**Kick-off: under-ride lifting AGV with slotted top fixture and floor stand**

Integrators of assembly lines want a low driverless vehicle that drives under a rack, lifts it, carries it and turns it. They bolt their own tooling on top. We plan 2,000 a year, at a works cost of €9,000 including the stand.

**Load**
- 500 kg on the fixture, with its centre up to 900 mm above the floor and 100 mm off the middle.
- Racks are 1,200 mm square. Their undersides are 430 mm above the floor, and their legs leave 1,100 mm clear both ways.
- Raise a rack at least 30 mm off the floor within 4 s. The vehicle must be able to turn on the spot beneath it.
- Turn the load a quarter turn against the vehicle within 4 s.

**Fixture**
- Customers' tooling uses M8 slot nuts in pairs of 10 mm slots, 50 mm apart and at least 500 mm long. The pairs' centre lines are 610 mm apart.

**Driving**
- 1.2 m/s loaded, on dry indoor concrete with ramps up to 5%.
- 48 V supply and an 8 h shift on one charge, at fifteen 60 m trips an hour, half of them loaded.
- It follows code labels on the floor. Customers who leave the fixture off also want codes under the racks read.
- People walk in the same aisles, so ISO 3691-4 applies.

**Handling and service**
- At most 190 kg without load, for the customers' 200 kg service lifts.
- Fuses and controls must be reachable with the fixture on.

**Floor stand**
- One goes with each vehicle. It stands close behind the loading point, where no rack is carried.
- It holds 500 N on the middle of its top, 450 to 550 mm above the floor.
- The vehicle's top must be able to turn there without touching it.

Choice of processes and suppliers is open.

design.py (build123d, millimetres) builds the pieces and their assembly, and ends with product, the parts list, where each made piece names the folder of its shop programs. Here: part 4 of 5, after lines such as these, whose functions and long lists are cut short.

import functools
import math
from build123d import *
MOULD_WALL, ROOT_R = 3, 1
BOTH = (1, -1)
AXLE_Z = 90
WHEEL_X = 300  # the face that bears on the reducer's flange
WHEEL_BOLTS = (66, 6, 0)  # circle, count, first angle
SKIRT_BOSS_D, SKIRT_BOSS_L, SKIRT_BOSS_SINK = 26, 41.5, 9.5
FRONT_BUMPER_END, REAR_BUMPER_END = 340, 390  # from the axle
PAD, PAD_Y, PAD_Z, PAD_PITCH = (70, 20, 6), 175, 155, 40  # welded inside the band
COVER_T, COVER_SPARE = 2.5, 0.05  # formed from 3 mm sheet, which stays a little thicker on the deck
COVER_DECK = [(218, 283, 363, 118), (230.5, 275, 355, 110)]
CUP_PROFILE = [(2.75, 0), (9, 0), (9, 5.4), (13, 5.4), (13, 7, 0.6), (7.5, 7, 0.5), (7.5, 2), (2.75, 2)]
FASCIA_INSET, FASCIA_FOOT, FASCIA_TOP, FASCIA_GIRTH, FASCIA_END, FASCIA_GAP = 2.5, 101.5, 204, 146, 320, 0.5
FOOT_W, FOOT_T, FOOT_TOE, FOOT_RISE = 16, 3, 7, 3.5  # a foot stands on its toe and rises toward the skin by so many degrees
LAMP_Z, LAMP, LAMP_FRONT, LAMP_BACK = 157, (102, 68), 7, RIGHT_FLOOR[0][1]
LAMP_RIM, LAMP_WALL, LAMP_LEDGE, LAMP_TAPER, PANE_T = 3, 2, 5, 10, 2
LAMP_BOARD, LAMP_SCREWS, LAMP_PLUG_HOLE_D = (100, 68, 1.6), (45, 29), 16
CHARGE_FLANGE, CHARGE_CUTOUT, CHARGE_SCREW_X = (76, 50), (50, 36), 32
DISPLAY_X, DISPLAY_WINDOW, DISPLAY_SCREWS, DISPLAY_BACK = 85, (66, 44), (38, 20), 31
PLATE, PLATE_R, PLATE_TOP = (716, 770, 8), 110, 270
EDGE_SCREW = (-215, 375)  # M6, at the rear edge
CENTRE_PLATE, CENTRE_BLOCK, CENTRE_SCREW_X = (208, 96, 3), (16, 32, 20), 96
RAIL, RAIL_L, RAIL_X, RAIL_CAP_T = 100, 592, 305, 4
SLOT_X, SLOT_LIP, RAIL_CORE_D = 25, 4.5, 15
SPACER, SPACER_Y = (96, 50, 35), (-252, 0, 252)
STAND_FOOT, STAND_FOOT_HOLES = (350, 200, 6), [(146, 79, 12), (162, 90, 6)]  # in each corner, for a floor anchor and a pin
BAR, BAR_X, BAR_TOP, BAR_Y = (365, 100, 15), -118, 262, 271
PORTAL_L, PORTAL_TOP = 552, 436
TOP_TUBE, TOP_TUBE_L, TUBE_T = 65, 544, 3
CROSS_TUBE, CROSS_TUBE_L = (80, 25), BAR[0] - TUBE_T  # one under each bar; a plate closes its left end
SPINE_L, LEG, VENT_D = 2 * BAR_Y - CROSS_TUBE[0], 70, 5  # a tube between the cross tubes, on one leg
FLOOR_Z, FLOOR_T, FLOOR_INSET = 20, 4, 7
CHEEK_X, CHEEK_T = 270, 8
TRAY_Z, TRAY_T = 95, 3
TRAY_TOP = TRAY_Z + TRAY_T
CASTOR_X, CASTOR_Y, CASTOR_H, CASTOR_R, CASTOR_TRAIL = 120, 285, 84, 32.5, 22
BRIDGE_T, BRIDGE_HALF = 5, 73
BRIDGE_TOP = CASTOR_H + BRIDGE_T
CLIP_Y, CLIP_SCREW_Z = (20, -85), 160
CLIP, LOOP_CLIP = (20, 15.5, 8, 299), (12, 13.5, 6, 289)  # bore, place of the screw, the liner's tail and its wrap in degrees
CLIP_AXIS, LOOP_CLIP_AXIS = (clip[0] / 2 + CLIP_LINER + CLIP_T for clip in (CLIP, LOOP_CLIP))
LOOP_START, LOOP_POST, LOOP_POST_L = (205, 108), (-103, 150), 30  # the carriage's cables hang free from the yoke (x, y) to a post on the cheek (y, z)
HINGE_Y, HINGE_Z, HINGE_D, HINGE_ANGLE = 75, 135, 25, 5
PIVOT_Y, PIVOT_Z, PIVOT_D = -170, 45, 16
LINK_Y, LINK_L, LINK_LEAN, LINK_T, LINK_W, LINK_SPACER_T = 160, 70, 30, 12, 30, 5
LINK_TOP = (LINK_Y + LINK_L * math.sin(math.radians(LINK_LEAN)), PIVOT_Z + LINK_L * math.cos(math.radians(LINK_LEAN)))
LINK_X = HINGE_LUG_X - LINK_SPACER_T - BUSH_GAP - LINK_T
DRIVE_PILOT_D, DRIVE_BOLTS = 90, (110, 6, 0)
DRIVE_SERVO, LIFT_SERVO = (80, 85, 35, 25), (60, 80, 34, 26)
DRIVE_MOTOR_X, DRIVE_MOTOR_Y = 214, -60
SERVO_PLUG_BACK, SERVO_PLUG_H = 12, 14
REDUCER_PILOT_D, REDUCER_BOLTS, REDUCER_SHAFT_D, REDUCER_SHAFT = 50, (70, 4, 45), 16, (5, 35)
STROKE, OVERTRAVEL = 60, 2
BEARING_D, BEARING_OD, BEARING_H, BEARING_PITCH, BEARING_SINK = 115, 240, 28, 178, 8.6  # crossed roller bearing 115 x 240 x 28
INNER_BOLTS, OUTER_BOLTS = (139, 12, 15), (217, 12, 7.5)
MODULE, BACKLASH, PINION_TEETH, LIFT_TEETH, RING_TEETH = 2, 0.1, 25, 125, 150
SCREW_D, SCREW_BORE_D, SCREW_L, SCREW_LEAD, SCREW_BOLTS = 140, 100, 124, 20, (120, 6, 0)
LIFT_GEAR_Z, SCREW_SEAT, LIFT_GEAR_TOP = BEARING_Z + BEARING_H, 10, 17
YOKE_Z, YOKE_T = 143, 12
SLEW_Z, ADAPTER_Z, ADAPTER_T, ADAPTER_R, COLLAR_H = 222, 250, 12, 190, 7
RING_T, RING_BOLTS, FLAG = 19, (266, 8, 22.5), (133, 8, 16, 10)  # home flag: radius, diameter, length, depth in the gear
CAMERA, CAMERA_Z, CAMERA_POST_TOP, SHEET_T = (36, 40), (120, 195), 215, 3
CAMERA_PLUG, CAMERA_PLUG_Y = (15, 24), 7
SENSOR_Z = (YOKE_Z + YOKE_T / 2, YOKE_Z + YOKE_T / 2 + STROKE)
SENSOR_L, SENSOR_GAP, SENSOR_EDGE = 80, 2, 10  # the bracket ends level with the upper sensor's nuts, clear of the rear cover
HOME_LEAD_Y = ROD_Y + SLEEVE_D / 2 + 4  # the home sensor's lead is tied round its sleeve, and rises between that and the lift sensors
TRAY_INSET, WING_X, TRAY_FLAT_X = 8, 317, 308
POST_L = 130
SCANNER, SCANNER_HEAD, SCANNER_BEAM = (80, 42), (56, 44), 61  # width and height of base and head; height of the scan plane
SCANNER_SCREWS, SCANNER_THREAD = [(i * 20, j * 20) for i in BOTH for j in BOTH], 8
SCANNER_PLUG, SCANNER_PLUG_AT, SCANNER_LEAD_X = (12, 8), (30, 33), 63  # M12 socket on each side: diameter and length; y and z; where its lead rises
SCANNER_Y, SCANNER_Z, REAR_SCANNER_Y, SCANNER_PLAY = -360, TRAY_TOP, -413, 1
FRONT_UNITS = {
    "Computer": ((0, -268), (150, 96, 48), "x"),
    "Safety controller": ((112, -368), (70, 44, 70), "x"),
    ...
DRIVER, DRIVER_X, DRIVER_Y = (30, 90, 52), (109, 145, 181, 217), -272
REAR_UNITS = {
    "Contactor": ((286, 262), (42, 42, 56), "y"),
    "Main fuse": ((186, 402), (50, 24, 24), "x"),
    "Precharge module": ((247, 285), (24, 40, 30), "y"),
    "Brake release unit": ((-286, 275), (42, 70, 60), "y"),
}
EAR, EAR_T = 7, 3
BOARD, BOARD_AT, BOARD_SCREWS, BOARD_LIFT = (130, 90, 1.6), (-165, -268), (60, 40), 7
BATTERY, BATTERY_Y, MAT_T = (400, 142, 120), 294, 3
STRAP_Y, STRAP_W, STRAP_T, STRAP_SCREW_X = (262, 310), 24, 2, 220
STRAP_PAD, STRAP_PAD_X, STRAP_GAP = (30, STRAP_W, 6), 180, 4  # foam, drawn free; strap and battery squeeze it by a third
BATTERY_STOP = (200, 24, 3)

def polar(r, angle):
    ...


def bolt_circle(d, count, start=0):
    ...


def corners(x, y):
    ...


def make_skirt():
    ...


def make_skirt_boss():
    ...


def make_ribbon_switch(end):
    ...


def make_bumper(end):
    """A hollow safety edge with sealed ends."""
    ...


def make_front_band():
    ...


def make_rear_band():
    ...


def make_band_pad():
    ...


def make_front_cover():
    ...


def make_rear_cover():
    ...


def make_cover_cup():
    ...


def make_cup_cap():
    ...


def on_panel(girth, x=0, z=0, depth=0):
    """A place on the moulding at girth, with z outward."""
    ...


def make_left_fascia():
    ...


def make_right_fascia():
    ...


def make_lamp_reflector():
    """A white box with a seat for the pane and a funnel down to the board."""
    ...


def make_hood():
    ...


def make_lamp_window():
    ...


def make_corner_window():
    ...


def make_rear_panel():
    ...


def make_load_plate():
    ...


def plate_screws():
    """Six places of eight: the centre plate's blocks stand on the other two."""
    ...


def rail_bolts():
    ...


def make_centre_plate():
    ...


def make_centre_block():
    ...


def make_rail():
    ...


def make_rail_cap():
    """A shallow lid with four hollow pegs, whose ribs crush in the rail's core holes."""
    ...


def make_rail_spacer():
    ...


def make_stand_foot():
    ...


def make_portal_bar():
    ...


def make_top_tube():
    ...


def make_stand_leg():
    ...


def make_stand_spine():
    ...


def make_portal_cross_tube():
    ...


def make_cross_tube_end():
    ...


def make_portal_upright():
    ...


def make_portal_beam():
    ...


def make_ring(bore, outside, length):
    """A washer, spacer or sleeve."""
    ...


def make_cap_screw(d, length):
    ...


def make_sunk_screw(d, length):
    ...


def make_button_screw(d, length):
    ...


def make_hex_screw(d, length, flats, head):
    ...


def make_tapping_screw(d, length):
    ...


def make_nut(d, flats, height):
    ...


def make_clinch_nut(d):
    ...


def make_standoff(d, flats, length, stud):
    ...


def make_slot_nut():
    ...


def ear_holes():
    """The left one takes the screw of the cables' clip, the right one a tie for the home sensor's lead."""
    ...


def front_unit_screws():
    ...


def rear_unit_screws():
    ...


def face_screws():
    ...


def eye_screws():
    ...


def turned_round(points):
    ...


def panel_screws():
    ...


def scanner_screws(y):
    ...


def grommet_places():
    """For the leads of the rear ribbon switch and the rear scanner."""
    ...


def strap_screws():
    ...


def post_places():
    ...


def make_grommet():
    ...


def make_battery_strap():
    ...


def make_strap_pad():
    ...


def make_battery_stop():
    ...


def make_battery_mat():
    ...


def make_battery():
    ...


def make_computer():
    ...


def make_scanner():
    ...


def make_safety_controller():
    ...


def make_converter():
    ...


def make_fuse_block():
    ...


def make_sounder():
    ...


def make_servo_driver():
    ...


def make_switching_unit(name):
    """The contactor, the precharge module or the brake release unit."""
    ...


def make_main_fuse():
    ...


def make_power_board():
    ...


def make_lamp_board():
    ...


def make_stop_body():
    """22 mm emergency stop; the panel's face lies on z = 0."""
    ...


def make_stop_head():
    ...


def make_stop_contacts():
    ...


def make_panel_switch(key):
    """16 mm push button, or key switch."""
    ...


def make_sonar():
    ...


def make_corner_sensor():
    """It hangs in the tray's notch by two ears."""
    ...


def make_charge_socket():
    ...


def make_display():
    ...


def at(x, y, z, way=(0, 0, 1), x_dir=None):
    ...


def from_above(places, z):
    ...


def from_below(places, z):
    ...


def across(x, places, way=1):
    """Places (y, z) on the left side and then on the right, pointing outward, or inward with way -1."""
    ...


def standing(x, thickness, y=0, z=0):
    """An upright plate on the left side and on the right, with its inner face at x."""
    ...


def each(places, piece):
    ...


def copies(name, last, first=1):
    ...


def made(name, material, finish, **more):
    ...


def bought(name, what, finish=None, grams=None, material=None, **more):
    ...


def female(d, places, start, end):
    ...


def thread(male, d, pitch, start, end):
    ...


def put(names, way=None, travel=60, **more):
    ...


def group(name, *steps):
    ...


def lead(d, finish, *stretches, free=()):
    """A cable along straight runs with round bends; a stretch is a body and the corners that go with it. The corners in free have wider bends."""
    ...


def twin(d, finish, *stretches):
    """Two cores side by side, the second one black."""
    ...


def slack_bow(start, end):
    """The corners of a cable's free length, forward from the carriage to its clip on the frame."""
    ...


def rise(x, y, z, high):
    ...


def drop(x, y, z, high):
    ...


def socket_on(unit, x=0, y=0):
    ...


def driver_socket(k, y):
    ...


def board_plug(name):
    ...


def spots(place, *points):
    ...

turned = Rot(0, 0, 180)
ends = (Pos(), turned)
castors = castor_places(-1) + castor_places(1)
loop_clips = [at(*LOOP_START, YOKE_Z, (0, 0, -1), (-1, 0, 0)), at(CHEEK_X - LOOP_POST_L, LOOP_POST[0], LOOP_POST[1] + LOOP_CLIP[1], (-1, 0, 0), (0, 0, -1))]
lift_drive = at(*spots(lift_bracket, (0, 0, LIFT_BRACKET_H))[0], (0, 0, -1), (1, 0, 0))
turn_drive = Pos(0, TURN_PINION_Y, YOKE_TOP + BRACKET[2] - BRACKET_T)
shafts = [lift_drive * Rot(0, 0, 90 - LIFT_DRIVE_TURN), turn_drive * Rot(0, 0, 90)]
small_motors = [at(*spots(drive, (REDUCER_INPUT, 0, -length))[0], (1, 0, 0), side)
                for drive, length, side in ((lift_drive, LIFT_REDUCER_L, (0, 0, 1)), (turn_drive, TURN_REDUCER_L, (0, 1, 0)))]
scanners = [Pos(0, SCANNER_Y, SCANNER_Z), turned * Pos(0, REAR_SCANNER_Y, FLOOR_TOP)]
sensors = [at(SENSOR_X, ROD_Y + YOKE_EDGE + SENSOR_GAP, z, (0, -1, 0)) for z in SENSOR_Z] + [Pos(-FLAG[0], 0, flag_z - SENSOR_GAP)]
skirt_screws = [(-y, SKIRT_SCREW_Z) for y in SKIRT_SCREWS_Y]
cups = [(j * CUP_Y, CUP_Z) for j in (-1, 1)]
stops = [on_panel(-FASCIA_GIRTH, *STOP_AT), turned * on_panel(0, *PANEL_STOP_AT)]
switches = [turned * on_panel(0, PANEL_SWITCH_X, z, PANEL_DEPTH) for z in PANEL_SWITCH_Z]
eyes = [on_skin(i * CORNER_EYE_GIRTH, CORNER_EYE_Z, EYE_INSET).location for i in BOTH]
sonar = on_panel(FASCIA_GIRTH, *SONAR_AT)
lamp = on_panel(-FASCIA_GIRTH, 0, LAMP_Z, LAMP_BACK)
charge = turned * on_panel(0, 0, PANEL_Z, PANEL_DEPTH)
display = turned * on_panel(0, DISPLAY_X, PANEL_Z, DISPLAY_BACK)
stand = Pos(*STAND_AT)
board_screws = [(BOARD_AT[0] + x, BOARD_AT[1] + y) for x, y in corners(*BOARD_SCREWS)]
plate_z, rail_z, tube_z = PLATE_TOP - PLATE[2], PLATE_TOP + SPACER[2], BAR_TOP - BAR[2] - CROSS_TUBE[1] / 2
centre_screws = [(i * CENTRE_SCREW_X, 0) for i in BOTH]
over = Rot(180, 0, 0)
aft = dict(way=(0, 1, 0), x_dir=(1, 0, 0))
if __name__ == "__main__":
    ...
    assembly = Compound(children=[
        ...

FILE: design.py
        *each(from_above(post_places(), TRAY_TOP), make_standoff(6, 13, POST_L, 10)),  # Cover post
        *each(from_below(front_unit_screws() + face_screws() + eye_screws() + rear_unit_screws() + panel_screws(), TRAY_Z), make_clinch_nut(4)),  # Tray nut
        *each(from_below(strap_screws(), TRAY_Z), make_clinch_nut(5)),  # Strap nut
        *each(across(WING_X - TRAY_T, cups, -1), make_clinch_nut(5)),  # Cup nut
        *each(from_above(turned_round(grommet_places()), TRAY_TOP), make_grommet()),  # Grommet
        Pos(*FRONT_UNITS["Computer"][0], TRAY_TOP) * make_computer(),  # Computer-1
        *each(scanners, make_scanner()),  # Scanner
        *each(from_below(scanner_screws(SCANNER_Y), TRAY_Z), make_button_screw(4, 8)),  # Front scanner screw
        *each(from_below(scanner_screws(-REAR_SCANNER_Y), FLOOR_Z), make_sunk_screw(4, 10)),  # Rear scanner screw
        Pos(*FRONT_UNITS["Safety controller"][0], TRAY_TOP) * make_safety_controller(),  # Safety controller-1
        Pos(*FRONT_UNITS["Converter"][0], TRAY_TOP) * make_converter(),  # Converter-1
        Pos(*FRONT_UNITS["Fuse block"][0], TRAY_TOP) * make_fuse_block(),  # Fuse block-1
        Pos(*FRONT_UNITS["Sounder"][0], TRAY_TOP) * make_sounder(),  # Sounder-1
        *each([Pos(x, DRIVER_Y, TRAY_TOP) for x in DRIVER_X], make_servo_driver()),  # Servo driver
        Pos(*REAR_UNITS["Contactor"][0], TRAY_TOP) * make_switching_unit("Contactor"),  # Contactor-1
        Pos(*REAR_UNITS["Precharge module"][0], TRAY_TOP) * make_switching_unit("Precharge module"),  # Precharge module-1
        Pos(*REAR_UNITS["Brake release unit"][0], TRAY_TOP) * make_switching_unit("Brake release unit"),  # Brake release unit-1
        Pos(*REAR_UNITS["Main fuse"][0], TRAY_TOP) * make_main_fuse(),  # Main fuse-1
        *each(from_above(front_unit_screws() + rear_unit_screws(), TRAY_TOP + EAR_T), make_cap_screw(4, 10)),  # Unit screw
        *each(from_above(board_screws, TRAY_Z), make_ring(3, 4.2, TRAY_T + BOARD_LIFT)),  # Board standoff
        Pos(*BOARD_AT, TRAY_TOP + BOARD_LIFT) * make_power_board(),  # Power board-1
        *each(from_above(board_screws, TRAY_TOP + BOARD_LIFT + BOARD[2]), make_cap_screw(3, 8)),  # Board screw
        Pos(0, CASTOR_Y + BRIDGE_T, BRIDGE_TOP) * make_battery_mat(),  # Battery mat-1
        Pos(0, BATTERY_Y, BRIDGE_TOP + MAT_T) * make_battery(),  # Battery-1
        *each([Pos(0, y, TRAY_TOP) for y in STRAP_Y], make_battery_strap()),  # Battery strap
        *each([Pos(i * STRAP_PAD_X, y, BRIDGE_TOP + MAT_T + BATTERY[2] + (STRAP_GAP - STRAP_PAD[2]) / 2) for y in STRAP_Y for i in BOTH], make_strap_pad()),  # Strap pad
        at(0, BATTERY_Y - BATTERY[1] / 2 - BATTERY_STOP[2], BRIDGE_TOP + BATTERY_STOP[1] / 2, **aft) * make_battery_stop(),  # Battery stop-1
        *each(from_above(strap_screws(), TRAY_TOP + STRAP_T), make_cap_screw(5, 8)),  # Strap screw

        on_panel(FASCIA_GIRTH) * make_left_fascia(),  # Left fascia-1
        on_panel(-FASCIA_GIRTH) * make_right_fascia(),  # Right fascia-1
        on_panel(0) * make_hood(),  # Hood-1
        turned * on_panel(0) * make_rear_panel(),  # Rear panel-1
        *each(from_above(face_screws() + panel_screws(), TRAY_TOP + FOOT_T), make_button_screw(4, 10)),  # Fascia screw
        lamp * Pos(0, 0, LAMP_BACK) * make_lamp_reflector(),  # Lamp reflector-1
        lamp * Pos(0, 0, LAMP_BACK - LAMP_FRONT - PANE_T) * make_lamp_window(),  # Lamp window-1
        lamp * make_lamp_board(),  # Lamp board-1
        *each([lamp * Pos(x, y, -MOULD_WALL) * over for x, y in corners(*LAMP_SCREWS)], make_tapping_screw(2.9, 13)),  # Lamp screw
        *each(eyes, make_corner_sensor()),  # Corner sensor
        *each(eyes, make_corner_window()),  # Corner window
        *each(from_above(eye_screws(), TRAY_TOP + EAR_T), make_cap_screw(4, 10)),  # Corner sensor screw
        sonar * make_sonar(),  # Ultrasonic sensor-1
        sonar * Pos(0, 0, -MOULD_WALL) * over * make_nut(18, 24, 4),  # Ultrasonic sensor nut-1
        *each(stops, make_stop_body()),  # Stop button body
        *each(stops, make_stop_head()),  # Stop button head
        *each([s * Pos(0, 0, -MOULD_WALL) * over for s in stops], make_ring(22, 29, 6)),  # Stop button ring
        *each(stops, make_stop_contacts()),  # Stop button contacts
        switches[0] * make_panel_switch(False),  # Reset button-1
        switches[1] * make_panel_switch(True),  # Key switch-1
        switches[2] * make_panel_switch(True),  # Brake release switch-1
        *each([s * Pos(0, 0, -MOULD_WALL) * over for s in switches], make_nut(16, 19, 3)),  # Switch nut
        charge * make_charge_socket(),  # Charge socket-1
        *each([charge * Pos(i * CHARGE_SCREW_X, 0, 3) for i in BOTH], make_tapping_screw(2.9, 9.5)),  # Charge socket screw
        display * make_display(),  # Display-1
        *each([display * Pos(x, y, -2) * over for x, y in corners(*DISPLAY_SCREWS)], make_tapping_screw(2.9, 9.5)),  # Display screw

        *each(ends, make_skirt()),  # Skirt
        *each([end * p for end in ends for p in across(CHEEK_X + CHEEK_T, skirt_screws)], make_skirt_boss()),  # Skirt boss
        *each([end * p for end in ends for p in across(CHEEK_X + CHEEK_T + SKIRT_BOSS_L - SKIRT_BOSS_SINK, skirt_screws)], make_cap_screw(8, 40)),  # Skirt screw
        make_bumper(FRONT_BUMPER_END),  # Front bumper-1
        turned * make_bumper(REAR_BUMPER_END),  # Rear bumper-1
        make_ribbon_switch(FRONT_BUMPER_END),  # Front ribbon switch-1
        turned * make_ribbon_switch(REAR_BUMPER_END),  # Rear ribbon switch-1
        make_front_band(),  # Front band-1
        turned * make_rear_band(),  # Rear band-1
        *each([p for j in (-1, 1) for p in standing(WING_X, PAD[2], j * PAD_Y, PAD_Z)], make_band_pad()),  # Band pad
        *each([p for j in (-1, 1) for p in across(WING_X - TRAY_T, [(j * PAD_Y + i * PAD_PITCH / 2, PAD_Z) for i in BOTH], -1)], make_cap_screw(5, 8)),  # Band screw
        make_front_cover(),  # Front cover-1
        turned * make_rear_cover(),  # Rear cover-1
        *each(from_above(post_places(), COVER_DECK[1][0] + COVER_SPARE), make_ring(6.4, 18, 1.6)),  # Cover washer
        *each(from_above(post_places(), COVER_DECK[1][0] + COVER_SPARE + 1.6), make_hex_screw(6, 16, 10, 4)),  # Cover screw
        *each(across(WING_X, cups), make_cover_cup()),  # Cover cup
        *each(across(WING_X + CUP_PROFILE[-1][1], cups), make_button_screw(5, 8)),  # Cup screw
        *each([at(i * (WING_X + CUP_PROFILE[4][1]), y, z, (i, 0, 0), (0, -1, 0)) for i in BOTH for y, z in cups], make_cup_cap()),  # Cup cap

        Pos(0, 0, plate_z) * make_load_plate(),  # Load plate-1
        *each(from_above(plate_screws(), PLATE_TOP), make_sunk_screw(8, 18)),  # Plate screw
        Pos(*EDGE_SCREW, PLATE_TOP) * make_button_screw(6, 8),  # Edge screw-1
        *each(from_above(centre_screws, PLATE_TOP), make_centre_block()),  # Centre block
        Pos(0, 0, PLATE_TOP + CENTRE_BLOCK[2]) * make_centre_plate(),  # Centre plate-1
        *each(from_above(centre_screws, PLATE_TOP + CENTRE_BLOCK[2] + CENTRE_PLATE[2]), make_button_screw(5, 30)),  # Centre screw
        *each([Pos(i * RAIL_X, y, PLATE_TOP) for i in BOTH for y in SPACER_Y], make_rail_spacer()),  # Rail spacer
        *each([at(i * RAIL_X, 0, rail_z + RAIL / 2, **aft) for i in BOTH], make_rail()),  # Rail
        *each([at(i * RAIL_X, j * RAIL_L / 2, rail_z + RAIL / 2, (0, j, 0), (1, 0, 0)) for j in BOTH for i in BOTH], make_rail_cap()),  # Rail cap
        *each(from_above(rail_bolts(), rail_z + SLOT_LIP), make_slot_nut()),  # Slot nut
        *each(from_below(rail_bolts(), plate_z), make_cap_screw(8, 55)),  # Rail bolt

        stand * make_stand_foot(),  # Stand foot-1
        stand * Pos(0, 0, STAND_FOOT[2]) * make_stand_leg(),  # Stand leg-1
        stand * at(0, -SPINE_L / 2, tube_z, **aft) * make_stand_spine(),  # Stand spine-1
        *each([stand * at(BAR_X - BAR[0] / 2, -j * BAR_Y, tube_z, (1, 0, 0), (0, 1, 0)) for j in BOTH], make_portal_cross_tube()),  # Portal cross tube
        *each([stand * at(BAR_X - BAR[0] / 2 + CROSS_TUBE_L, -j * BAR_Y, tube_z, (1, 0, 0), (0, 1, 0)) for j in BOTH], make_cross_tube_end()),  # Cross tube end
        *each([stand * Pos(BAR_X, -j * BAR_Y, BAR_TOP) for j in BOTH], make_portal_bar()),  # Portal bar
        *each([stand * end * Pos(0, -PORTAL_L / 2, BAR_TOP) for end in ends], make_portal_upright()),  # Portal upright
        stand * at(0, -PORTAL_L / 2, PORTAL_TOP, **aft) * make_portal_beam(),  # Portal beam-1
        stand * at(0, -TOP_TUBE_L / 2, PORTAL_TOP + TOP_TUBE / 2, **aft) * make_top_tube(),  # Top tube-1
    ])

    STEEL, GEAR_STEEL, ALLOY, SHEET, EXTRUDED = "mild steel S235", "alloy steel 42CrMo4", "aluminium 6061-T6", "aluminium 5052-H32", "aluminium 6063-T6"
    FRAME_PAINT, ORANGE, PALE, BLACK, BRIGHT = "#2b2d31 paint", "#f4690f paint", "#d3d6da paint", "#1f2023 plastic", "aluminium"
    CASTOR = "twin-wheel AGV swivel castor, 65 x 22 polyurethane wheels, 84 high, 300 kg"
    WHEEL_DRIVE = "AGV wheel gearmotor: servo motor 48 V 750 W 3000 rpm 2.4 N m, 24 V spring brake of 36 N m at the output, 2500-line encoder, right-angle planetary reducer 20:1 with flange output"
    LIFT_DRIVE = "servo gearmotor 48 V 400 W 3000 rpm 1.27 N m, 24 V spring brake, absolute encoder, right-angle hypoid reducer 10:1, 25 N m, shaft 16"
    TURN_DRIVE = "servo gearmotor 48 V 400 W 3000 rpm 1.27 N m, 24 V spring brake, absolute encoder, right-angle planetary reducer 50:1, 65 N m, 150 N m emergency stop, shaft 16 in taper bearings for 3 kN radial"
    BALL_SCREW = "hollow ball screw and nut 140 x 20, bore 100, with wipers, for AGV lifts, preloaded, 60 kN"
    BEARING = "bolted crossed roller bearing 115 x 240 x 28, static 135 kN"
    STOP_BUTTON = "emergency stop button 22 mm, 35 mm head, twist release, 2 NC"
    P_CLIP = "P-clip 20 mm, band 12 wide, rubber-lined steel, M5"
    SMALL_P_CLIP = "P-clip 12 mm, band 12 wide, rubber-lined steel, M5"
    SAFETY_EDGE = "safety edge, hollow EPDM profile 30 x 18 with sealed ends and a 24 V ribbon switch with end resistor, {} long"
    ABOVE, BELOW, AHEAD, BEHIND, SIDES = (0, 0, 1), (0, 0, -1), (0, -1, 0), (0, 1, 0), ((1, 1), (2, -1))
    FRONT, REAR, BASE, CARRIAGE = "front frame", "rear frame", "lift base", "carriage"
    POWER, MINUS, MOTOR, SIGNAL, SAFETY, DATA = "red plastic", "black plastic", "orange plastic", "grey plastic", "yellow plastic", "green plastic"
    sounder_leads = (*socket_on("Sounder", 13, -13)[:2], TRAY_TOP + FRONT_UNITS["Sounder"][1][2])
    loop_start, loop_end = (spots(clip, (0, 0, LOOP_CLIP_AXIS))[0] for clip in loop_clips)
    front_screws = len(front_unit_screws())
    front_nuts = front_screws + len(face_screws() + eye_screws())
    all_screws = front_screws + len(rear_unit_screws())
    all_nuts = front_nuts + len(rear_unit_screws() + panel_screws())

    def outward(place, sign=1):
        return tuple(Plane(place).z_dir * sign)

    def clipped(i, out, up):
        """Forward through the two clips on side i, so far outward and up from their axis."""
        return [(i * (CHEEK_X - CLIP_AXIS + out), y, CLIP_SCREW_Z + CLIP[1] + up) for y in (CLIP_Y[0] + 30, CLIP_Y[1] - 20)]

    def in_bundle(place):
        """Through the right side's clips, at one of the twelve places in their bore."""
        rows = (6.6, 2.2, -2.2, -6.6)
        return clipped(-1, *[(out, up) for up in rows for out in rows if math.hypot(out, up) < 8][place])

    def forward(lane):
        """From behind the battery along the right side, in a slack bend over the hinge, and through the clips to the front tray."""
        x, z = -264 + 6 * (lane % 2), 201 - 6 * (lane // 2)
        return ((REAR, (x + 30, 392 - 6 * (lane % 2), z), (x, 330, z), (x, 190, z)),
                (FRONT, *in_bundle(lane), (x, -150, z), (x, -334 + 12 * (lane % 2), z)))

    def from_scanner(k, i, high):
        """Out of the socket on side i of a scanner, and up."""
        mouth, knee = spots(scanners[k], *[(i * x, *SCANNER_PLUG_AT) for x in (SCANNER[0] / 2 + SCANNER_PLUG[1], SCANNER_LEAD_X)])
        return mouth, knee, (knee.X, knee.Y, high)

    def to_safety(x, y, high):
        return drop(*socket_on("Safety controller", x, y), high)

    def stop_button(k):
        return [put([f"Stop button body-{k}", f"Stop button head-{k}"], outward(stops[k - 1])),
                put(f"Stop button ring-{k}", outward(stops[k - 1], -1)), put(f"Stop button contacts-{k}", outward(stops[k - 1], -1))]

    def bridge(k, bosses):
        return [group(f"bridge {k}", put(f"Castor bridge-{k}"), put(copies("Castor stud", 8 * k, 8 * k - 7), BELOW), put(bosses, ABOVE)), put(f"@bridge {k}", ABOVE)]

    def gearmotor(name):
        return [f"{name} {part}-1" for part in ("reducer", "motor", "brake", "encoder")]

    def pinion_steps(k, name, way, screw):
        return [group(f"{name} gearmotor", put([*gearmotor(name), f"{name} shaft-1"]), put(f"Key-{k}", tuple(Plane(shafts[k - 1]).x_dir))),
                put(f"@{name} gearmotor", (0, 0, -way), 150), put(copies(screw, 4), (0, 0, way)),
                *[put(f"{part}-{k}", (0, 0, way)) for part in ("Pinion", "Pinion washer", "Pinion screw")]]

    def guide_sleeve(k):
        return [group(f"sleeve {k}", put(f"Guide sleeve-{k}"), put(f"Guide bush-{2 * k - 1}", ABOVE), put(f"Guide bush-{2 * k}", BELOW)), put(f"@sleeve {k}", BELOW)]

    def lift_lead(d, finish, along, plug, high):
        mouth, knee = spots(small_motors[0], *[(0, LIFT_SERVO[0] / 2 + SERVO_PLUG_H + out, along - SERVO_PLUG_BACK) for out in (0, 25)])
        return lead(d, finish, (BASE, mouth, knee), (FRONT, (knee.X, knee.Y, high), *drop(*driver_socket(1, plug), high)))

    def turn_lead(d, finish, start, aside, plug, high):
        """From the motor's plug through the clip under the yoke, free to the clip on the post, and on to its driver."""
        a, b = loop_start + (aside, 0, 0), loop_end + (aside, 0, 0)
        bow = slack_bow(a, b)
        return lead(d, finish, (CARRIAGE, *start, (a.X, *start[-1][1:]), a + (0, 18, 0), bow[0]),
                    (FRONT, *bow[1:], b - (0, 20, 0), (b.X, -175, high), *drop(*driver_socket(2, plug), high)), free=bow)

    home_clip = in_bundle(11)[1]
    home_bow = slack_bow(Vector(ear_holes()[1][0], LOOP_START[1] - 10, 140), Vector(home_clip[0], CLIP_Y[1], home_clip[2]))

    carriage = ["Yoke-1", "Ball nut-1", *copies("Column bolt", 8), *copies("Guide sleeve", 4), *copies("Guide bush", 8), *copies("Sleeve screw", 16), "Column-1",
                "Bearing inner ring-2", "Loop clip-1", "Loop clip liner-1", "Loop clip screw-1", *copies("Bracket dowel", 2),
                *copies("Inner ring screw", 24, 13), "Motor bracket-1", *copies("Bracket screw", 4), *copies("Reducer screw", 4), *gearmotor("Turn"),
                "Proximity sensor-3", "Sensor nut-5", "Gear guard-1", "Guard lid-1", *copies("Guard screw", 4)]
    turn_pinion = ["Turn shaft-1", "Key-2", "Pinion-2", "Pinion washer-2", "Pinion screw-2"]
    turntable = ["Plate adapter-1", "Bearing outer ring-2", *copies("Outer ring screw", 24, 13), "Ring gear-1", *copies("Ring gear screw", 8), "Home flag-1",
                 *copies("Plate dowel", 2)]

    product = {
        "name": "Under-ride lifting AGV with aluminium top fixture",
        "yearly": 2000,
        "pieces": {
            **made("Front floor", STEEL, FRAME_PAINT), **made("Rear floor", STEEL, FRAME_PAINT), **made("Castor bridge", STEEL, FRAME_PAINT),
            **made("Front cheek", STEEL, FRAME_PAINT), **made("Rear cheek", STEEL, FRAME_PAINT),
            **made("Hinge lug", STEEL, FRAME_PAINT), **made("Pivot lug", STEEL, FRAME_PAINT),
            **made("Tray boss", STEEL, FRAME_PAINT), **made("Battery stop", STEEL, FRAME_PAINT), **made("Strap pad", "foam", "black foam"),
            **made("Hinge pin", GEAR_STEEL, "blackened steel"), **made("Pivot pin", GEAR_STEEL, "blackened steel"), **made("Trunnion", GEAR_STEEL, "blackened steel"),
            **made("Pivot block", ALLOY, BRIGHT), **made("Swing link", STEEL, "zinc steel"), **made("Link spacer", STEEL, "zinc steel"),
            **made("Wheel hub", "steel C45", "blackened steel"), **made("Tyre", "TPU", "#26272a rubber"), **made("Wheel cover", "ABS", BLACK),
            **made("Reflector", "acrylic", "#f58a1f plastic"), **made("Wheel arch", "ABS", BLACK),
            **made("Lift base", ALLOY, BRIGHT), **made("Lift bracket", ALLOY, BRIGHT), **made("Pilot disc", ALLOY, BRIGHT), **made("Camera post", SHEET, "black paint"),
            **made("Lift gear", GEAR_STEEL, "steel"), **made("Ring gear", GEAR_STEEL, "steel"), **made("Pinion", GEAR_STEEL, "steel"),
            **made("Yoke", ALLOY, BRIGHT, threads=[{"male": False, "d": 12, "pitch": 1, "from": [-FLAG[0], 0, YOKE_T], "to": [-FLAG[0], 0, 0]}]),
            **made("Guide rod", "hardened shaft steel", "ground steel"), **made("Guide sleeve", ALLOY, BRIGHT), **made("Pinion washer", STEEL, "zinc steel"),
            **made("Rod cap", STEEL, "zinc steel"), **made("Column", ALLOY, "black anodised aluminium"), **made("Motor bracket", ALLOY, BRIGHT),
            **made("Plate adapter", ALLOY, "black anodised aluminium"), **made("Sensor bracket", SHEET, BRIGHT), **made("Gear guard", SHEET, "black paint"),
            **made("Guard lid", SHEET, "black paint"), **made("Groove cover", SHEET, BRIGHT),
            **made("Front tray", SHEET, BRIGHT), **made("Rear tray", SHEET, BRIGHT), **made("Battery strap", SHEET, BRIGHT),
            **made("Battery mat", "rubber EPDM", "black rubber"), **made("Power board", "FR4", "green plastic"), **made("Lamp board", "FR4", "white plastic"),
            **made("Left fascia", "ABS", BLACK), **made("Right fascia", "ABS", BLACK), **made("Hood", "ABS", BLACK), **made("Rear panel", "ABS", BLACK),
            **made("Lamp reflector", "ABS", "#dfe2e6 plastic"), **made("Lamp window", "acrylic", "clear"), **made("Corner window", "acrylic", "#0d0b0c plastic"),
            **made("Skirt", SHEET, "#1f2023 paint"), **made("Skirt boss", ALLOY, "#1f2023 paint"),
            **made("Front band", SHEET, ORANGE), **made("Rear band", SHEET, ORANGE), **made("Band pad", SHEET, ORANGE),
            **made("Front cover", "ABS", BLACK), **made("Rear cover", "ABS", BLACK), **made("Cover cup", ALLOY, "black anodised aluminium"),
            **made("Load plate", ALLOY, BRIGHT), **made("Centre plate", SHEET, "#868a91 paint"), **made("Centre block", ALLOY, "black anodised aluminium"),
            **made("Rail spacer", ALLOY, BRIGHT), **made("Rail", EXTRUDED, BRIGHT), **made("Rail cap", "ABS", BLACK),
            **made("Stand foot", ALLOY, PALE), **made("Stand leg", ALLOY, PALE), **made("Stand spine", ALLOY, PALE),
            **made("Portal cross tube", ALLOY, PALE), **made("Portal bar", ALLOY, PALE),
            **made("Portal upright", ALLOY, PALE), **made("Portal beam", ALLOY, PALE), **made("Top tube", ALLOY, PALE), **made("Cross tube end", ALLOY, PALE),

            **bought("Castor plate", CASTOR, "zinc steel", 380, "steel"), **bought("Castor fork", CASTOR, "zinc steel", 330, "steel"),
            **bought("Castor wheels", CASTOR, "#3a3a3e plastic", 440, "polyurethane"),
            **bought("Drive reducer", WHEEL_DRIVE, BRIGHT, 3000, "aluminium", threads=female(8, bolt_circle(*DRIVE_BOLTS), 0, -12)),
            **bought("Drive output", WHEEL_DRIVE, "steel", 900, "steel", threads=female(8, bolt_circle(*WHEEL_BOLTS), WHEEL_X - CHEEK_X, 20.5)),
            **bought("Drive motor", WHEEL_DRIVE, "black paint", 2100), **bought("Drive brake", WHEEL_DRIVE, "steel", 700),
            **bought("Drive encoder", WHEEL_DRIVE, "black plastic", 150),
            **{k: v for name, unit, grams in (("Lift", LIFT_DRIVE, 1300), ("Turn", TURN_DRIVE, 1500)) for k, v in {
                **bought(f"{name} reducer", unit, BRIGHT, grams, "aluminium", threads=female(5, bolt_circle(*REDUCER_BOLTS), 0, -12)),
                **bought(f"{name} shaft", unit, "steel", 220, "steel", threads=female(5, [(0, 0)], REDUCER_SHAFT[1], REDUCER_SHAFT[1] - 12.5)),
                **bought(f"{name} motor", unit, "black paint", 1100), **bought(f"{name} brake", unit, "steel", 450),
                **bought(f"{name} encoder", unit, "black plastic", 100)}.items()},
            **bought("Bearing inner ring", BEARING, "ground steel", 2750, "bearing steel", threads=female(8, bolt_circle(*INNER_BOLTS), BEARING_H, 0)),
            **bought("Bearing outer ring", BEARING, "ground steel", 4050, "bearing steel"),
            **bought("Ball screw", BALL_SCREW, "ground steel", 6700, "bearing steel", threads=female(8, bolt_circle(*SCREW_BOLTS), 0, 20)),
            **bought("Ball nut", BALL_SCREW, "ground steel", 4600, "bearing steel"),
            **bought("Guide bush", "plain composite bush 20 x 23 x 20", "tin-plated steel", 15, "mild steel strip with sintered bronze and PTFE lining"),
            **bought("Hinge shim", "shim ring DIN 988 25 x 35 x 2", "steel", 7.4, "steel"),
            **bought("Hinge bush", "flanged composite bush 25 x 28 x 16.5, flange 35", "tin-plated steel", 19, "mild steel strip with sintered bronze and PTFE lining"),
            **bought("Pivot bush", "flanged composite bush 16 x 18 x 12, flange 24", "tin-plated steel", 6.3, "mild steel strip with sintered bronze and PTFE lining"),
            **bought("Hinge circlip", "shaft circlip DIN 471 25 x 1.2, groove 23.9 x 1.3", "blackened spring steel", 1.9, "spring steel", flexible=True),
            **bought("Pivot circlip", "shaft circlip DIN 471 16 x 1, groove 15.2 x 1.1", "blackened spring steel", 0.8, "spring steel", flexible=True),
            **bought("Key", "parallel key DIN6885 A 5 x 5 x 25, steel C45", "steel", 4.7, "steel C45"),
            **bought("Castor stud", "weld stud M8 x 16, ISO 13918 PT, steel 4.8, copper plated", "copper plated steel", 5.27, STEEL, threads=thread(True, 8, 1.25, 2, 16)),
            **bought("Cable clip", P_CLIP, "zinc steel", 7.7, "zinc steel", flexible=True),  # its 0.8 band springs past the screw's head
            **bought("Cable clip liner", P_CLIP, "black rubber", 2.1, "rubber", flexible=True),
            **bought("Loop clip", SMALL_P_CLIP, "zinc steel", 5.9, "zinc steel", flexible=True),
            **bought("Loop clip liner", SMALL_P_CLIP, "black rubber", 1.3, "rubber", flexible=True),
            **bought("Loop post", "male-female hexagon standoff M5 x 30 + 8, 8 across flats, steel", "zinc steel", 12, "steel",
                     threads=thread(True, 5, 0.8, 0, -8) + thread(False, 5, 0.8, LOOP_POST_L, LOOP_POST_L - 12.5)),
            **bought("Cover washer", "large washer ISO 7093, 6.4 x 18 x 1.6", "blackened steel", 2.8, "steel"),
            **bought("Cup cap", "push-in cover cap for a 15 mm hole, head 20", "black plastic", 0.5, "PE"),
            **bought("Grommet", "rubber grommet for a 12 mm hole, 12 x 8, 3 mm panel", "black rubber", 1.03, "rubber", flexible=True),
            **bought("Slot nut", "T-slot nut for profile, slot 10, M8, slide-in, steel", "zinc steel", 17.7, "mild steel", threads=female(8, [(0, 0)], -1.8, 7.5)),
            **bought("Cover post", "male-female hexagon standoff M6 x 130 + 10, 13 across flats, aluminium", BRIGHT, 52, "aluminium",
                     threads=thread(True, 6, 1, 0, -10) + thread(False, 6, 1, POST_L, POST_L - 15)),

            **bought("Battery", "LiFePO4 battery pack 48 V 25 Ah with BMS protection, thermistors, isolator and a fused charge port switched by its pilot loop, 60 A, 120 A peak", "#2b4f8c paint", 12000),
            **bought("Main fuse", "two-way fuse holder 58 V with a 60 A and a 7.5 A fuse", "black plastic", 60),
            **bought("Contactor", "safety contactor 48 V 100 A, coil 24 V, mirror contact", "grey plastic", 250),
            **bought("Precharge module", "precharge module 48 V: force-guided relay, coil 24 V, and resistor 22 ohm 25 W", "grey plastic", 60),
            **bought("Brake release unit", "brake release unit 24 V 1.5 A with its own NiMH buffer 0.3 Ah and blocking diodes", "grey plastic", 260),
            **bought("Fuse block", "fuse and distribution block 58 V, 2 x 30 A, 2 x 15 A, with minus bar", "black plastic", 110),
            **bought("Converter", "DC-DC converter 48 V to 24 V 8 A", BRIGHT, 260),
            **bought("Servo driver", "servo driver 48 V, 20 A rated, 60 A peak, CANopen, safe torque off, brake output", "#3b3f46 paint", 240),
            **bought("Computer", "navigation controller 24 V 25 W with IMU, Wi-Fi, CAN and Ethernet", "#5d636c paint", 850),
            **bought("Safety controller", "safety controller 24 V, twelve two-channel inputs, three encoder inputs, PL d", "yellow plastic", 230),
            **bought("Scanner", "safety laser scanner 24 V 5 W, IEC 61496 type 3, PL d, two OSSD outputs, switched protective fields to 3 m", "#101012 plastic", 500,
                     threads=female(4, SCANNER_SCREWS, 0, SCANNER_THREAD)),
            **bought("Sounder", "warning sounder 24 V 1 W", "black plastic", 30),
            **bought("Camera", "code reading camera with ring light, 24 V 4 W, Ethernet", "black paint", 110,
                     threads=[{"male": False, "d": 3, "pitch": 0.5, "from": [18, 10 * j, 0], "to": [11, 10 * j, 0]} for j in BOTH]),
            **bought("Proximity sensor", "inductive proximity sensor M12 x 1, 24 V PNP, factor 1, 4 mm on all metals", "nickel", 30, "brass", threads=thread(True, 12, 1, 0, 6 - SENSOR_L)),
            **bought("Sensor nut", "sensor lock nut M12 x 1, 17 across flats", "nickel", 4.5, "brass", threads=thread(False, 12, 1, 0, 4)),

            **bought("Ultrasonic sensor", "ultrasonic sensor M18 x 1, 24 V", "black plastic", 25, threads=thread(True, 18, 1, 0, -36)),
            **bought("Ultrasonic sensor nut", "sensor lock nut M18 x 1, 24 across flats", "black plastic", 1.2, threads=thread(False, 18, 1, 0, 4)),
            **bought("Corner sensor", "infrared time-of-flight obstacle sensor 24 V, fan of 120 degrees, 1 m, with test input", "black plastic", 25),
            **bought("Stop button body", STOP_BUTTON, "black plastic", 14, "pa6", threads=thread(True, 22, 1.5, -0.5, -13)),
            **bought("Stop button head", STOP_BUTTON, "red plastic", 14, "pa6"),
            **bought("Stop button ring", STOP_BUTTON, "grey plastic", 4, "pa6", threads=thread(False, 22, 1.5, 0, 6)),
            **bought("Stop button contacts", STOP_BUTTON, "grey plastic", 28, "pa6"),
            **bought("Reset button", "panel push button 16 mm, 24 V", "blue plastic", 14, threads=thread(True, 16, 1, 0, -32)),
            **bought("Key switch", "key switch 16 mm, 60 V 1 A", "nickel", 25, threads=thread(True, 16, 1, 0, -32)),
            **bought("Brake release switch", "hold-to-run key switch 16 mm, spring return, 60 V 2 A, 1 NO and 2 positive-opening NC contacts", "nickel", 25, threads=thread(True, 16, 1, 0, -32)),
            **bought("Switch nut", "panel nut M16 x 1, 19 across flats", "nickel", 2.8, "brass", threads=thread(False, 16, 1, 0, 3)),
            **bought("Charge socket", "docking charge connector 60 V 30 A with two pilot contacts", "#3b3f46 plastic", 90),
            **bought("Display", "status display module 3 inch, 24 V 1 W, serial", "#16222e plastic", 55),
            **bought("Front bumper", SAFETY_EDGE.format(730), "#34363d rubber", 145, "rubber EPDM"), **bought("Front ribbon switch", SAFETY_EDGE.format(730), "yellow plastic", 60, "PVC"),
            **bought("Rear bumper", SAFETY_EDGE.format(600), "#34363d rubber", 120, "rubber EPDM"), **bought("Rear ribbon switch", SAFETY_EDGE.format(600), "yellow plastic", 48, "PVC"),

            # Screws in tapped metal are set with medium-strength thread locker; those through ABS have a nylon patch instead.
            **{name: {"bought": size} for name, size in {
                "Stop pin": "ISO2338 12x26", "Home flag": "ISO2338 8x16", "Plate dowel": "ISO2338 6x16", "Bracket dowel": "ISO2338 6x20", "Lift bracket dowel": "ISO2338 6x20",
                "Lift bracket screw": "ISO10642 M8x45", "Lift reducer screw": "ISO10642 M5x20", "Loop clip screw": "ISO7380 M5x10",
                "Castor nut": "ISO7040 M8", "Drive bolt": "ISO4762 M8x20", "Wheel bolt": "ISO4762 M8x20", "Wheel cover screw": "ISO4762 M4x20",
                "Arch screw": "ISO7380 M4x10", "Block bolt": "ISO4762 M8x35", "Pilot screw": "ISO4762 M4x20", "Camera post screw": "ISO4762 M4x12",
                "Camera screw": "ISO4762 M3x8", "Inner ring screw": "ISO10642 M8x30", "Outer ring screw": "ISO4762 M8x30", "Lift gear screw": "ISO10642 M8x25",
                "Column bolt": "ISO4762 M8x40", "Rod screw": "ISO10642 M8x20", "Rod cap screw": "ISO10642 M8x20", "Sleeve screw": "ISO4762 M5x16",
                "Bracket screw": "ISO10642 M8x30", "Reducer screw": "ISO4762 M5x20", "Pinion screw": "ISO10642 M5x16", "Ring gear screw": "ISO10642 M6x35",
                "Guard screw": "ISO7380 M4x10", "Clip screw": "ISO7380 M5x8", "Groove cover screw": "ISO7380 M4x8", "Front scanner screw": "ISO7380 M4x8", "Rear scanner screw": "ISO10642 M4x10",
                "Sensor bracket screw": "ISO4762 M5x12", "Tray screw": "ISO7380 M6x10", "Tray nut": "CLINCH M4", "Strap nut": "CLINCH M5", "Cup nut": "CLINCH M5",
                "Unit screw": "ISO4762 M4x10", "Board standoff": "STANDOFF M3x10", "Board screw": "ISO4762 M3x8", "Strap screw": "ISO4762 M5x8",
                "Fascia screw": "ISO7380 M4x10", "Lamp screw": "TAPPING 2.9x13", "Corner sensor screw": "ISO4762 M4x10",
                "Charge socket screw": "TAPPING 2.9x9.5", "Display screw": "TAPPING 2.9x9.5", "Skirt screw": "ISO4762 M8x40", "Band screw": "ISO4762 M5x8",
                "Cover screw": "ISO4017 M6x16", "Cup screw": "ISO7380 M5x8", "Rail bolt": "ISO4762 M8x55"}.items()},
            **{name: {"bought": size, "finish": "zinc steel"} for name, size in {
                "Plate screw": "ISO10642 M8x18", "Edge screw": "ISO7380 M6x8", "Centre screw": "ISO7380 M5x30"}.items()},
        },
        "bodies": {
            FRONT: ["Front floor-1"],
            REAR: ["Rear floor-1", "Castor bridge-2", *copies("Rear cheek", 2), *copies("Hinge lug", 2), *copies("Hinge bush", 2), *copies("Stop pin", 2),
                   *copies("Castor plate", 4, 3), *copies("Castor stud", 16, 9), *copies("Castor nut", 16, 9), "Battery stop-1", *copies("Strap pad", 4),
                   *copies("Link spacer", 2), *copies("Pivot pin", 2), *copies("Pivot circlip", 2), "Precharge module-1", "Brake release unit-1", "Brake release switch-1",
                   "Scanner-2", *copies("Rear scanner screw", 4), "Rear tray-1", *copies("Grommet", 2), *copies("Tray boss", 10, 7), *copies("Tray screw", 6, 5), *copies("Cover post", 4, 3),
                   *copies("Tray nut", all_nuts, front_nuts + 1), *copies("Strap nut", 4), "Cup nut-2", "Cup nut-4", "Contactor-1", "Main fuse-1",
                   *copies("Unit screw", all_screws, front_screws + 1), "Battery mat-1", "Battery-1", *copies("Battery strap", 2), *copies("Strap screw", 4),
                   "Rear panel-1", *copies("Fascia screw", 10, 8), *[f"Stop button {part}-2" for part in ("body", "head", "ring", "contacts")],
                   "Reset button-1", "Key switch-1", *copies("Switch nut", 3), "Charge socket-1", *copies("Charge socket screw", 2), "Display-1",
                   *copies("Display screw", 4), "Skirt-2", *copies("Skirt boss", 8, 5), *copies("Skirt screw", 8, 5), "Rear bumper-1", "Rear ribbon switch-1",
                   "Rear band-1", *copies("Band pad", 4, 3), *copies("Band screw", 8, 5),
                   "Rear cover-1", *copies("Cover washer", 4, 3), *copies("Cover screw", 4, 3), *[f"{part}-{k}" for part in ("Cover cup", "Cup screw", "Cup cap") for k in (2, 4)]],
            **{f"{side} wheel": [f"Drive output-{k}", f"Wheel hub-{k}", f"Tyre-{k}", *copies("Wheel bolt", 6 * k, 6 * k - 5), f"Wheel cover-{k}",
                                 *copies("Wheel cover screw", 2 * k, 2 * k - 1), f"Reflector-{k}"] for k, side in ((1, "left"), (2, "right"))},
            **{f"castor fork {k}": [f"Castor fork-{k}"] for k in range(1, 5)},
            **{f"castor wheels {k}": [f"Castor wheels-{k}"] for k in range(1, 5)},
            **{f"{side} link": [f"Swing link-{k}", f"Pivot bush-{k + 2}", f"Pivot bush-{k + 4}"] for k, side in ((1, "left"), (2, "right"))},
            BASE: ["Lift base-1", *copies("Trunnion", 4), *copies("Lift bracket dowel", 2), "Groove cover-1", *copies("Groove cover screw", 4), "Pilot disc-1",
                   *copies("Pilot screw", 2), "Camera post-1", *copies("Camera post screw", 2), *copies("Camera", 2), *copies("Camera screw", 4),
                   "Bearing inner ring-1", *copies("Inner ring screw", 12),
                   *[c for part in ("Guide rod", "Rod screw", "Rod cap", "Rod cap screw", "Lift bracket screw", "Lift reducer screw", "Sensor nut") for c in copies(part, 4)],
                   "Lift bracket-1", *gearmotor("Lift"), "Sensor bracket-1", *copies("Sensor bracket screw", 2), *copies("Proximity sensor", 2)],
            "lift pinion": ["Lift shaft-1", "Key-1", "Pinion-1", "Pinion washer-1", "Pinion screw-1"],
            "lift screw": ["Ball screw-1", "Lift gear-1", *copies("Lift gear screw", 6), "Bearing outer ring-1", *copies("Outer ring screw", 12)],
            CARRIAGE: carriage,
            "turn pinion": turn_pinion,
            "turntable": [*turntable, "Load plate-1", "Edge screw-1", *copies("Plate screw", 6), *copies("Centre block", 2), "Centre plate-1", *copies("Centre screw", 2),
                          *copies("Rail spacer", 6), *copies("Rail", 2), *copies("Rail cap", 4), *copies("Slot nut", 12), *copies("Rail bolt", 12)],
        },
        "joins": [
            # MAG fillet welds on the frames, in a jig with mandrels through the finished bores and a bar across the pivot seats
            ["Castor bridge-1", "Front floor-1", "weld"], ["Castor bridge-2", "Rear floor-1", "weld"],
            *[[c, to, "weld"] for c in copies("Front cheek", 2) + copies("Pivot lug", 2) for to in ("Front floor-1", "Castor bridge-1")],
            *[[c, to, "weld"] for c in copies("Rear cheek", 2) + copies("Hinge lug", 2) for to in ("Rear floor-1", "Castor bridge-2")],
            ["Battery stop-1", "Castor bridge-2", "weld"], *[[f"Tray boss-{k + 1}", f"Castor bridge-{k // 6 + 1}", "weld"] for k in range(10)],
            # stud welds, placed by a template
            *[[f"Castor stud-{k + 1}", f"Castor bridge-{k // 8 + 1}", "weld"] for k in range(16)],
            # TIG welds on the aluminium
            *[[f"Skirt boss-{k + 1}", f"Skirt-{k // 4 + 1}", "weld"] for k in range(8)],
            *[[f"Band pad-{k + 1}", ("Front band-1", "Rear band-1")[k // 2], "weld"] for k in range(4)],
            ["Stand leg-1", "Stand foot-1", "weld"], ["Stand spine-1", "Stand leg-1", "weld"], ["Top tube-1", "Portal beam-1", "weld"],
            *[[f"Portal cross tube-{k}", to, "weld"] for k in (1, 2) for to in ("Stand spine-1", f"Portal bar-{k}", f"Cross tube end-{k}")],
            *[[f"Portal upright-{k}", to, "weld"] for k in (1, 2) for to in (f"Portal bar-{k}", "Portal beam-1")],
            # pressed, snapped and bonded pieces
            *[[f"Strap pad-{k + 1}", f"Battery strap-{k // 2 + 1}", "glue"] for k in range(4)],
            *[join for k in (1, 2) for join in (
                [f"Hinge bush-{k}", f"Hinge lug-{k}", "press"], [f"Stop pin-{k}", f"Hinge lug-{k}", "press"], [f"Hinge pin-{k}", f"Front cheek-{k}", "press"],
                [f"Pivot bush-{k}", f"Pivot block-{k}", "press"], [f"Pivot bush-{k + 2}", f"Swing link-{k}", "press"], [f"Pivot bush-{k + 4}", f"Swing link-{k}", "press"],
                [f"Pivot pin-{k}", f"Hinge lug-{k}", "press"], [f"Lift bracket dowel-{k}", "Lift base-1", "press"], [f"Bracket dowel-{k}", "Yoke-1", "press"],
                [f"Tyre-{k}", f"Wheel hub-{k}", "overmould"], [f"Reflector-{k}", f"Wheel cover-{k}", "glue"], [f"Plate dowel-{k}", "Plate adapter-1", "press"],
                [f"Corner window-{k}", f"Corner sensor-{k}", "glue"], [f"Rail cap-{k}", f"Rail-{k}", "press"], [f"Rail cap-{k + 2}", f"Rail-{k}", "press"])],
            *[[c, "Lift base-1", "press"] for c in copies("Trunnion", 4) + copies("Guide rod", 4)],
            *[[f"Guide bush-{k + 1}", f"Guide sleeve-{k // 2 + 1}", "press"] for k in range(8)],
            *[[f"Cup cap-{k}", f"Cover cup-{k}", "press"] for k in range(1, 5)],
            *[[f"{name} circlip-{k}", f"{name} pin-{k}", "snap"] for name in ("Hinge", "Pivot") for k in (1, 2)],
            *[[c, "Rear tray-1", "snap"] for c in copies("Grommet", 2)],
            ["Home flag-1", "Ring gear-1", "press"], ["Lamp window-1", "Lamp reflector-1", "glue"], ["Battery mat-1", "Castor bridge-2", "glue"],
            *[[f"{end} {part}-1", f"Skirt-{k}", "glue"] for k, end in ((1, "Front"), (2, "Rear")) for part in ("bumper", "ribbon switch")],
            *[[c, "Front tray-1", "press"] for c in [*copies("Tray nut", front_nuts), *copies("Board standoff", 4), "Cup nut-1", "Cup nut-3"]],
            *[[c, "Rear tray-1", "press"] for c in [*copies("Tray nut", all_nuts, front_nuts + 1), *copies("Strap nut", 4), "Cup nut-2", "Cup nut-4"]],
        ],
        "joints": [
            *[{"name": f"{side} wheel", "type": "hinge", "on": FRONT, "moves": f"{side} wheel", "at": [i * WHEEL_X, 0, AXLE_Z], "axis": [1, 0, 0]}
              for i, side in ((1, "left"), (-1, "right"))],
            {"name": "frame hinge", "type": "hinge", "on": FRONT, "moves": REAR, "at": [0, HINGE_Y, HINGE_Z], "axis": [1, 0, 0],
             "range": [-HINGE_ANGLE, HINGE_ANGLE], "holds_by": "load"},  # an uneven floor moves it
            # Lift pivot and links have no range of their own: the frame hinge moves them through the loops by a few degrees at most
            {"name": "lift pivot", "type": "hinge", "on": FRONT, "moves": BASE, "at": [0, PIVOT_Y, PIVOT_Z], "axis": [1, 0, 0]},
            *[{"name": f"{side} link", "type": "hinge", "on": REAR, "moves": f"{side} link", "at": [i * (LINK_X + LINK_T / 2), *LINK_TOP], "axis": [1, 0, 0]}
              for i, side in ((1, "left"), (-1, "right"))],
            {"name": "lift", "type": "slide", "on": BASE, "moves": CARRIAGE, "at": [0, 0, YOKE_Z], "axis": [0, 0, 1], "range": [-OVERTRAVEL, STROKE + OVERTRAVEL]},
            {"name": "lift screw", "type": "hinge", "on": BASE, "moves": "lift screw", "at": [0, 0, LIFT_GEAR_Z], "axis": [0, 0, 1]},
            {"name": "lift pinion", "type": "hinge", "on": BASE, "moves": "lift pinion", "at": list(lift_drive.position), "axis": [0, 0, 1]},
            {"name": "turntable", "type": "hinge", "on": CARRIAGE, "moves": "turntable", "at": [0, 0, SLEW_Z], "axis": [0, 0, 1]},
            {"name": "turn pinion", "type": "hinge", "on": CARRIAGE, "moves": "turn pinion", "at": list(turn_drive.position), "axis": [0, 0, 1]},
            *[joint for k, (x, y) in enumerate(castors, 1) for joint in (
                {"name": f"castor swivel {k}", "type": "hinge", "on": FRONT if y < 0 else REAR, "moves": f"castor fork {k}", "at": [x, y, CASTOR_H], "axis": [0, 0, 1]},
                {"name": f"castor axle {k}", "type": "hinge", "on": f"castor fork {k}", "moves": f"castor wheels {k}", "at": [x, y + CASTOR_TRAIL, CASTOR_R], "axis": [1, 0, 0]})],
        ],
        "loops": [{"between": [f"{side} link", BASE], "at": [i * (LINK_X + LINK_T / 2), LINK_Y, PIVOT_Z], "axis": [1, 0, 0]} for i, side in ((1, "left"), (-1, "right"))],
        "stops": [*[{"joint": "frame hinge", "at": i * HINGE_ANGLE, "between": ["Stop pin-1", "Front cheek-1"]} for i in BOTH],
                  {"joint": "lift", "at": -OVERTRAVEL, "between": ["Guide sleeve-1", "Lift base-1"]},
                  {"joint": "lift", "at": STROKE + OVERTRAVEL, "between": ["Guide sleeve-1", "Rod cap-1"]}],
        "couples": [{"follows": "lift screw", "drive": "lift", "ratio": -360 / SCREW_LEAD, "between": ["Ball screw-1", "Ball nut-1"], "unit": True},
                    {"follows": "lift pinion", "drive": "lift screw", "ratio": -LIFT_TEETH / PINION_TEETH, "between": ["Pinion-1", "Lift gear-1"]},
                    {"follows": "turn pinion", "drive": "turntable", "ratio": -RING_TEETH / PINION_TEETH, "between": ["Pinion-2", "Ring gear-1"]}],
        # Wheels: 2.4 N m x 20 x 0.85. Lift: 1.27 N m x 50 x 0.85 on a lead of 20 at 90% gives 15 kN. Turntable: 36 N m (61 at peak) x 6 x 0.95.
        "drives": [*[{"joint": f"{side} wheel", "by": [f"Drive reducer-{k}", f"Drive output-{k}"], "rated": 40, "peak": 120, "speed": 900, "brake": True}
                     for k, side in ((1, "left"), (2, "right"))],
                   {"joint": "lift", "by": ["Lift reducer-1", "Lift shaft-1"], "rated": 12000, "peak": 20000, "speed": 20, "brake": True},
                   {"joint": "turntable", "by": ["Turn reducer-1", "Turn shaft-1"], "rated": 200, "peak": 350, "speed": 60, "brake": True}],
        "tools": [{"on": "Load plate-1", "at": [0, 0, rail_z + RAIL], "payload_kg": 500}],
        "carries": [{"on": copies("Rail", 2), "newtons": 4900}],
        "rolls": {"along": list(AHEAD), "wheels": [["left wheel", "Tyre-1"], ["right wheel", "Tyre-2"], *[[f"castor axle {k}", f"Castor wheels-{k}"] for k in range(1, 5)]]},
        # The stand has its own foot on the floor and doesn't touch the vehicle. Its four M10 floor anchors come in the box.
        "beside": ["Stand foot-1", "Stand leg-1", "Stand spine-1", "Portal beam-1", "Top tube-1",
                   *[c for part in ("Portal cross tube", "Cross tube end", "Portal bar", "Portal upright") for c in copies(part, 2)]],
        "spec": {"grams": 160000, "volts": 48, "run_hours": 8, "loads": [{"on": "Top tube-1", "newtons": 500, "way": list(BELOW)}]},
        # 48 V, 60 A (110 A peak), 10 mm2: battery > main fuse > contactor > fuse block, and back from its minus bar to the battery.
        #   Pairs of 4 mm2 feed the four servo drivers (30 A for a wheel, 15 A for lift and turntable).
        #   The precharge module lies across the contactor; the safety controller closes it for a second first (2.2 A at most).
        #   The main fuse's 7.5 A way feeds the converter ahead of the contactor. The charge socket, its pilot pair and the key switch go to the battery's management board.
        # 24 V, 8 A: converter > power board > computer (3 A, with cameras and display), safety controller (2 A, with scanners, sonar and corner sensors),
        #   drivers' logic and brakes (3 A), lamp, sounder and proximity sensors.
        # Each driver has one cable to its motor and brake and one to its encoder; drivers 1 to 4 serve right wheel, lift, turntable and left wheel.
        # Stop buttons, ribbon switches, both scanners, corner sensors, sonar, brake release key and reset button reach the safety controller,
        #   which drops the contactor and the drivers' torque and so sets the brakes. It reads the wheels' and the turntable's encoders and picks the fields by speed.
        #   Ahead, 1.41 m/s takes 1.62 m down a ramp with all delays, and the field is 1.9 m long. The scanner sees 35 degrees each way, the whole width from 350 before the bumper;
        #   the corner sensors' fans cover the corners nearer than that.
        #   Behind, the scanner sees 82 degrees each way. Reversing is held to 0.07 m/s and stops within 20 mm.
        #   The edges lead band and hood by 15 and give 10 mm: from 0.07 m/s, 1 to switch, 3.5 of delay and 3.5 to brake down a ramp.
        # The brake release key puts the release unit's own buffer onto both wheel brakes only while it is held, so that a dead vehicle can be pushed; the drivers' 24 V keeps it charged.
        #   Its two NC contacts open first: the safety controller then blocks the drives until the key is let go and the reset button is pressed.
        # The carriage's cables are chain grade and hang free in a slack bow over 200 mm; lift and hinge bend them to no less than 7.5 diameters.
        # The three proximity sensors are inputs of the power board.
        # The upper camera belongs to the bare vehicle and reads rack codes; the fixture's centre plate covers it.
        "cables": [
            lead(7, POWER, (REAR, (170, 377, 170), *drop(*socket_on("Main fuse", -16), 170))),
            lead(7, POWER, (REAR, *rise(*socket_on("Main fuse", 16), 195), (286, 330, 195), *drop(*socket_on("Contactor", 0, 12), 195))),
            lead(7, POWER, (REAR, *rise(*socket_on("Contactor", 0, -12), 200), (262, 190, 200)),
                 (FRONT, *clipped(1, *polar(4.2, 60)), (266, -160, 202), *drop(*socket_on("Fuse block", 3.6, 25), 202))),
            lead(7, MINUS, (REAR, (182, 371, 170), (258, 371, 170), (258, 190, 170)),
                 (FRONT, *clipped(1, *polar(4.2, -60)), (258, -160, 180), *drop(*socket_on("Fuse block", -3.6, 25), 180))),
            *twin(5, POWER, (REAR, *spots(charge, (0, 10, -24)), (0, 377, 170))),
            *twin(1.6, SIGNAL, (REAR, *spots(charge, (0, -7, -24), (0, -7, -36)), (-8, 392, 164), (-8, 377, 164))),
            *[lead(3, POWER, (REAR, *rise(*socket_on("Precharge module", 0, y), 177), *drop(*socket_on("Contactor", -5, y), 177))) for y in (12, -12)],
            lead(3, SAFETY, (REAR, (247, 265, 118), (247, 251, 118), (247, 251, 145), (265, 251, 145))),
            *[core for k in range(4) for core in twin(4, POWER, (FRONT, *rise(*socket_on("Fuse block", 0, 10 * k - 15), 202 - 8 * k), *drop(*driver_socket(k, -11), 202 - 8 * k)))],
            lead(3, POWER, (REAR, *rise(*socket_on("Main fuse"), 182), (266, 330, 182), (266, 190, 182)),
                 (FRONT, *clipped(1, 7, 0), (266, -325, 160), (-72, -325, 160), *drop(*socket_on("Converter", 38), 160))),
            lead(3, MINUS, (FRONT, *rise(*socket_on("Fuse block", 0, -25), 165), (250, -325, 165), (-72, -325, 165), *drop(*socket_on("Converter", 32), 165))),
            *twin(3, POWER, (FRONT, *rise(*socket_on("Converter", -35), 156), *drop(*board_plug("supply"), 156))),
            lead(4, POWER, (FRONT, *rise(*board_plug("computer"), 170), *drop(*socket_on("Computer", -60, -38), 170))),
            lead(4, POWER, (FRONT, *rise(*board_plug("safety"), 207), *to_safety(-26, 12, 207))),
            lead(4, POWER, (FRONT, *rise(*board_plug("drivers"), 212), *drop(DRIVER_X[0] - 4, *driver_socket(0, -33)[1:], 212))),
            # logic supply, CAN and safe torque off, from driver to driver
            *[lead(4, SIGNAL, (FRONT, *rise(DRIVER_X[k] + 4, *driver_socket(k, -33)[1:], 174), *drop(DRIVER_X[k + 1] - 4, *driver_socket(k, -33)[1:], 174))) for k in range(3)],
            lead(4, DATA, (FRONT, *rise(*socket_on("Computer", 60, -38), 180), *drop(*driver_socket(0, -33), 180))),
            lead(4, SAFETY, (FRONT, *rise(DRIVER_X[3] + 4, *driver_socket(3, -33)[1:], 194), *to_safety(26, 12, 194))),
            lead(4, DATA, (FRONT, *rise(*board_plug("serial"), 170), *drop(*socket_on("Computer", -60, 38), 170))),
            lead(4, DATA, (FRONT, *rise(*socket_on("Computer", 40, -38), 204), *to_safety(15, 12, 204))),
            *[lead(3, SAFETY, (FRONT, *rise(DRIVER_X[k] - 5, *driver_socket(k, 33)[1:], 207), *to_safety(x, y, 207))) for k, x, y in ((0, -6, -12), (3, 5, -12), (2, 5, 0))],
            # motors with their brakes, and encoders
            *[lead(d, finish, (FRONT, *rise(i * DRIVE_MOTOR_X, y, 144, high), *via, *drop(*driver_socket(k, plug), high)))
              for d, finish, y, plug, high in ((9, MOTOR, -133, 11, 214), (5, DATA, -193, 33, 182))
              for i, k, via in ((1, 3, []), (-1, 0, [(-150, DRIVER_Y + plug - 8, high)]))],
            lift_lead(7, MOTOR, LIFT_SERVO[1], 11, 192), lift_lead(5, DATA, sum(LIFT_SERVO[1:]), 33, 178),
            turn_lead(7, MOTOR, [(132, 175, 146), (143, 175, 146), (163, 159, 146)], -2.5, 11, 202), turn_lead(5, DATA, [(192, 175, 146)], 3.5, 33, 193),
            # cameras: down the bore and out through the covered groove under the lift base, over the floor's window; they turn forward 45 beyond the base's edge
            *[lead(4, DATA, (BASE, (-33, math.copysign(CAMERA_PLUG_Y, y), z - CAMERA_PLUG[0] / 2), (-33, y, 32.5), (-215 - y, y, 32.5)),
                   (FRONT, (-262 - y, -80, 36), (-262 - y, -165, 36), (-262 - y, -165, 172), (-150, -215 - 2 * y, 176), *drop(*socket_on("Computer", x, 38), 176)))
              for y, z, x in ((-2.5, CAMERA_Z[0], -20), (2.5, CAMERA_Z[1], -40))],
            *[lead(4, SIGNAL, (BASE, *spots(sensor, (0, 0, -SENSOR_L), (0, 0, -SENSOR_L - 16)), (x, 208, z)),
                   (FRONT, *in_bundle(place), (-234, -210, high), *drop(*board_plug(name), high)))
              for sensor, z, x, place, high, name in zip(sensors, SENSOR_Z, (-198, -192), (8, 9), (155, 160), ("lift down", "lift up"))],
            lead(4, SIGNAL, (CARRIAGE, *spots(sensors[2], (0, 0, -SENSOR_L), (0, 0, -SENSOR_L - 16)), (-122, 70, 120), (-122, HOME_LEAD_Y, 120), (-158, HOME_LEAD_Y, 120), (-158, 145, 130),
                             (ear_holes()[1][0], 145, 140), home_bow[0]),
                 (FRONT, *home_bow[1:], home_clip, (-234, -210, 150), *drop(*board_plug("home"), 150)), free=home_bow),
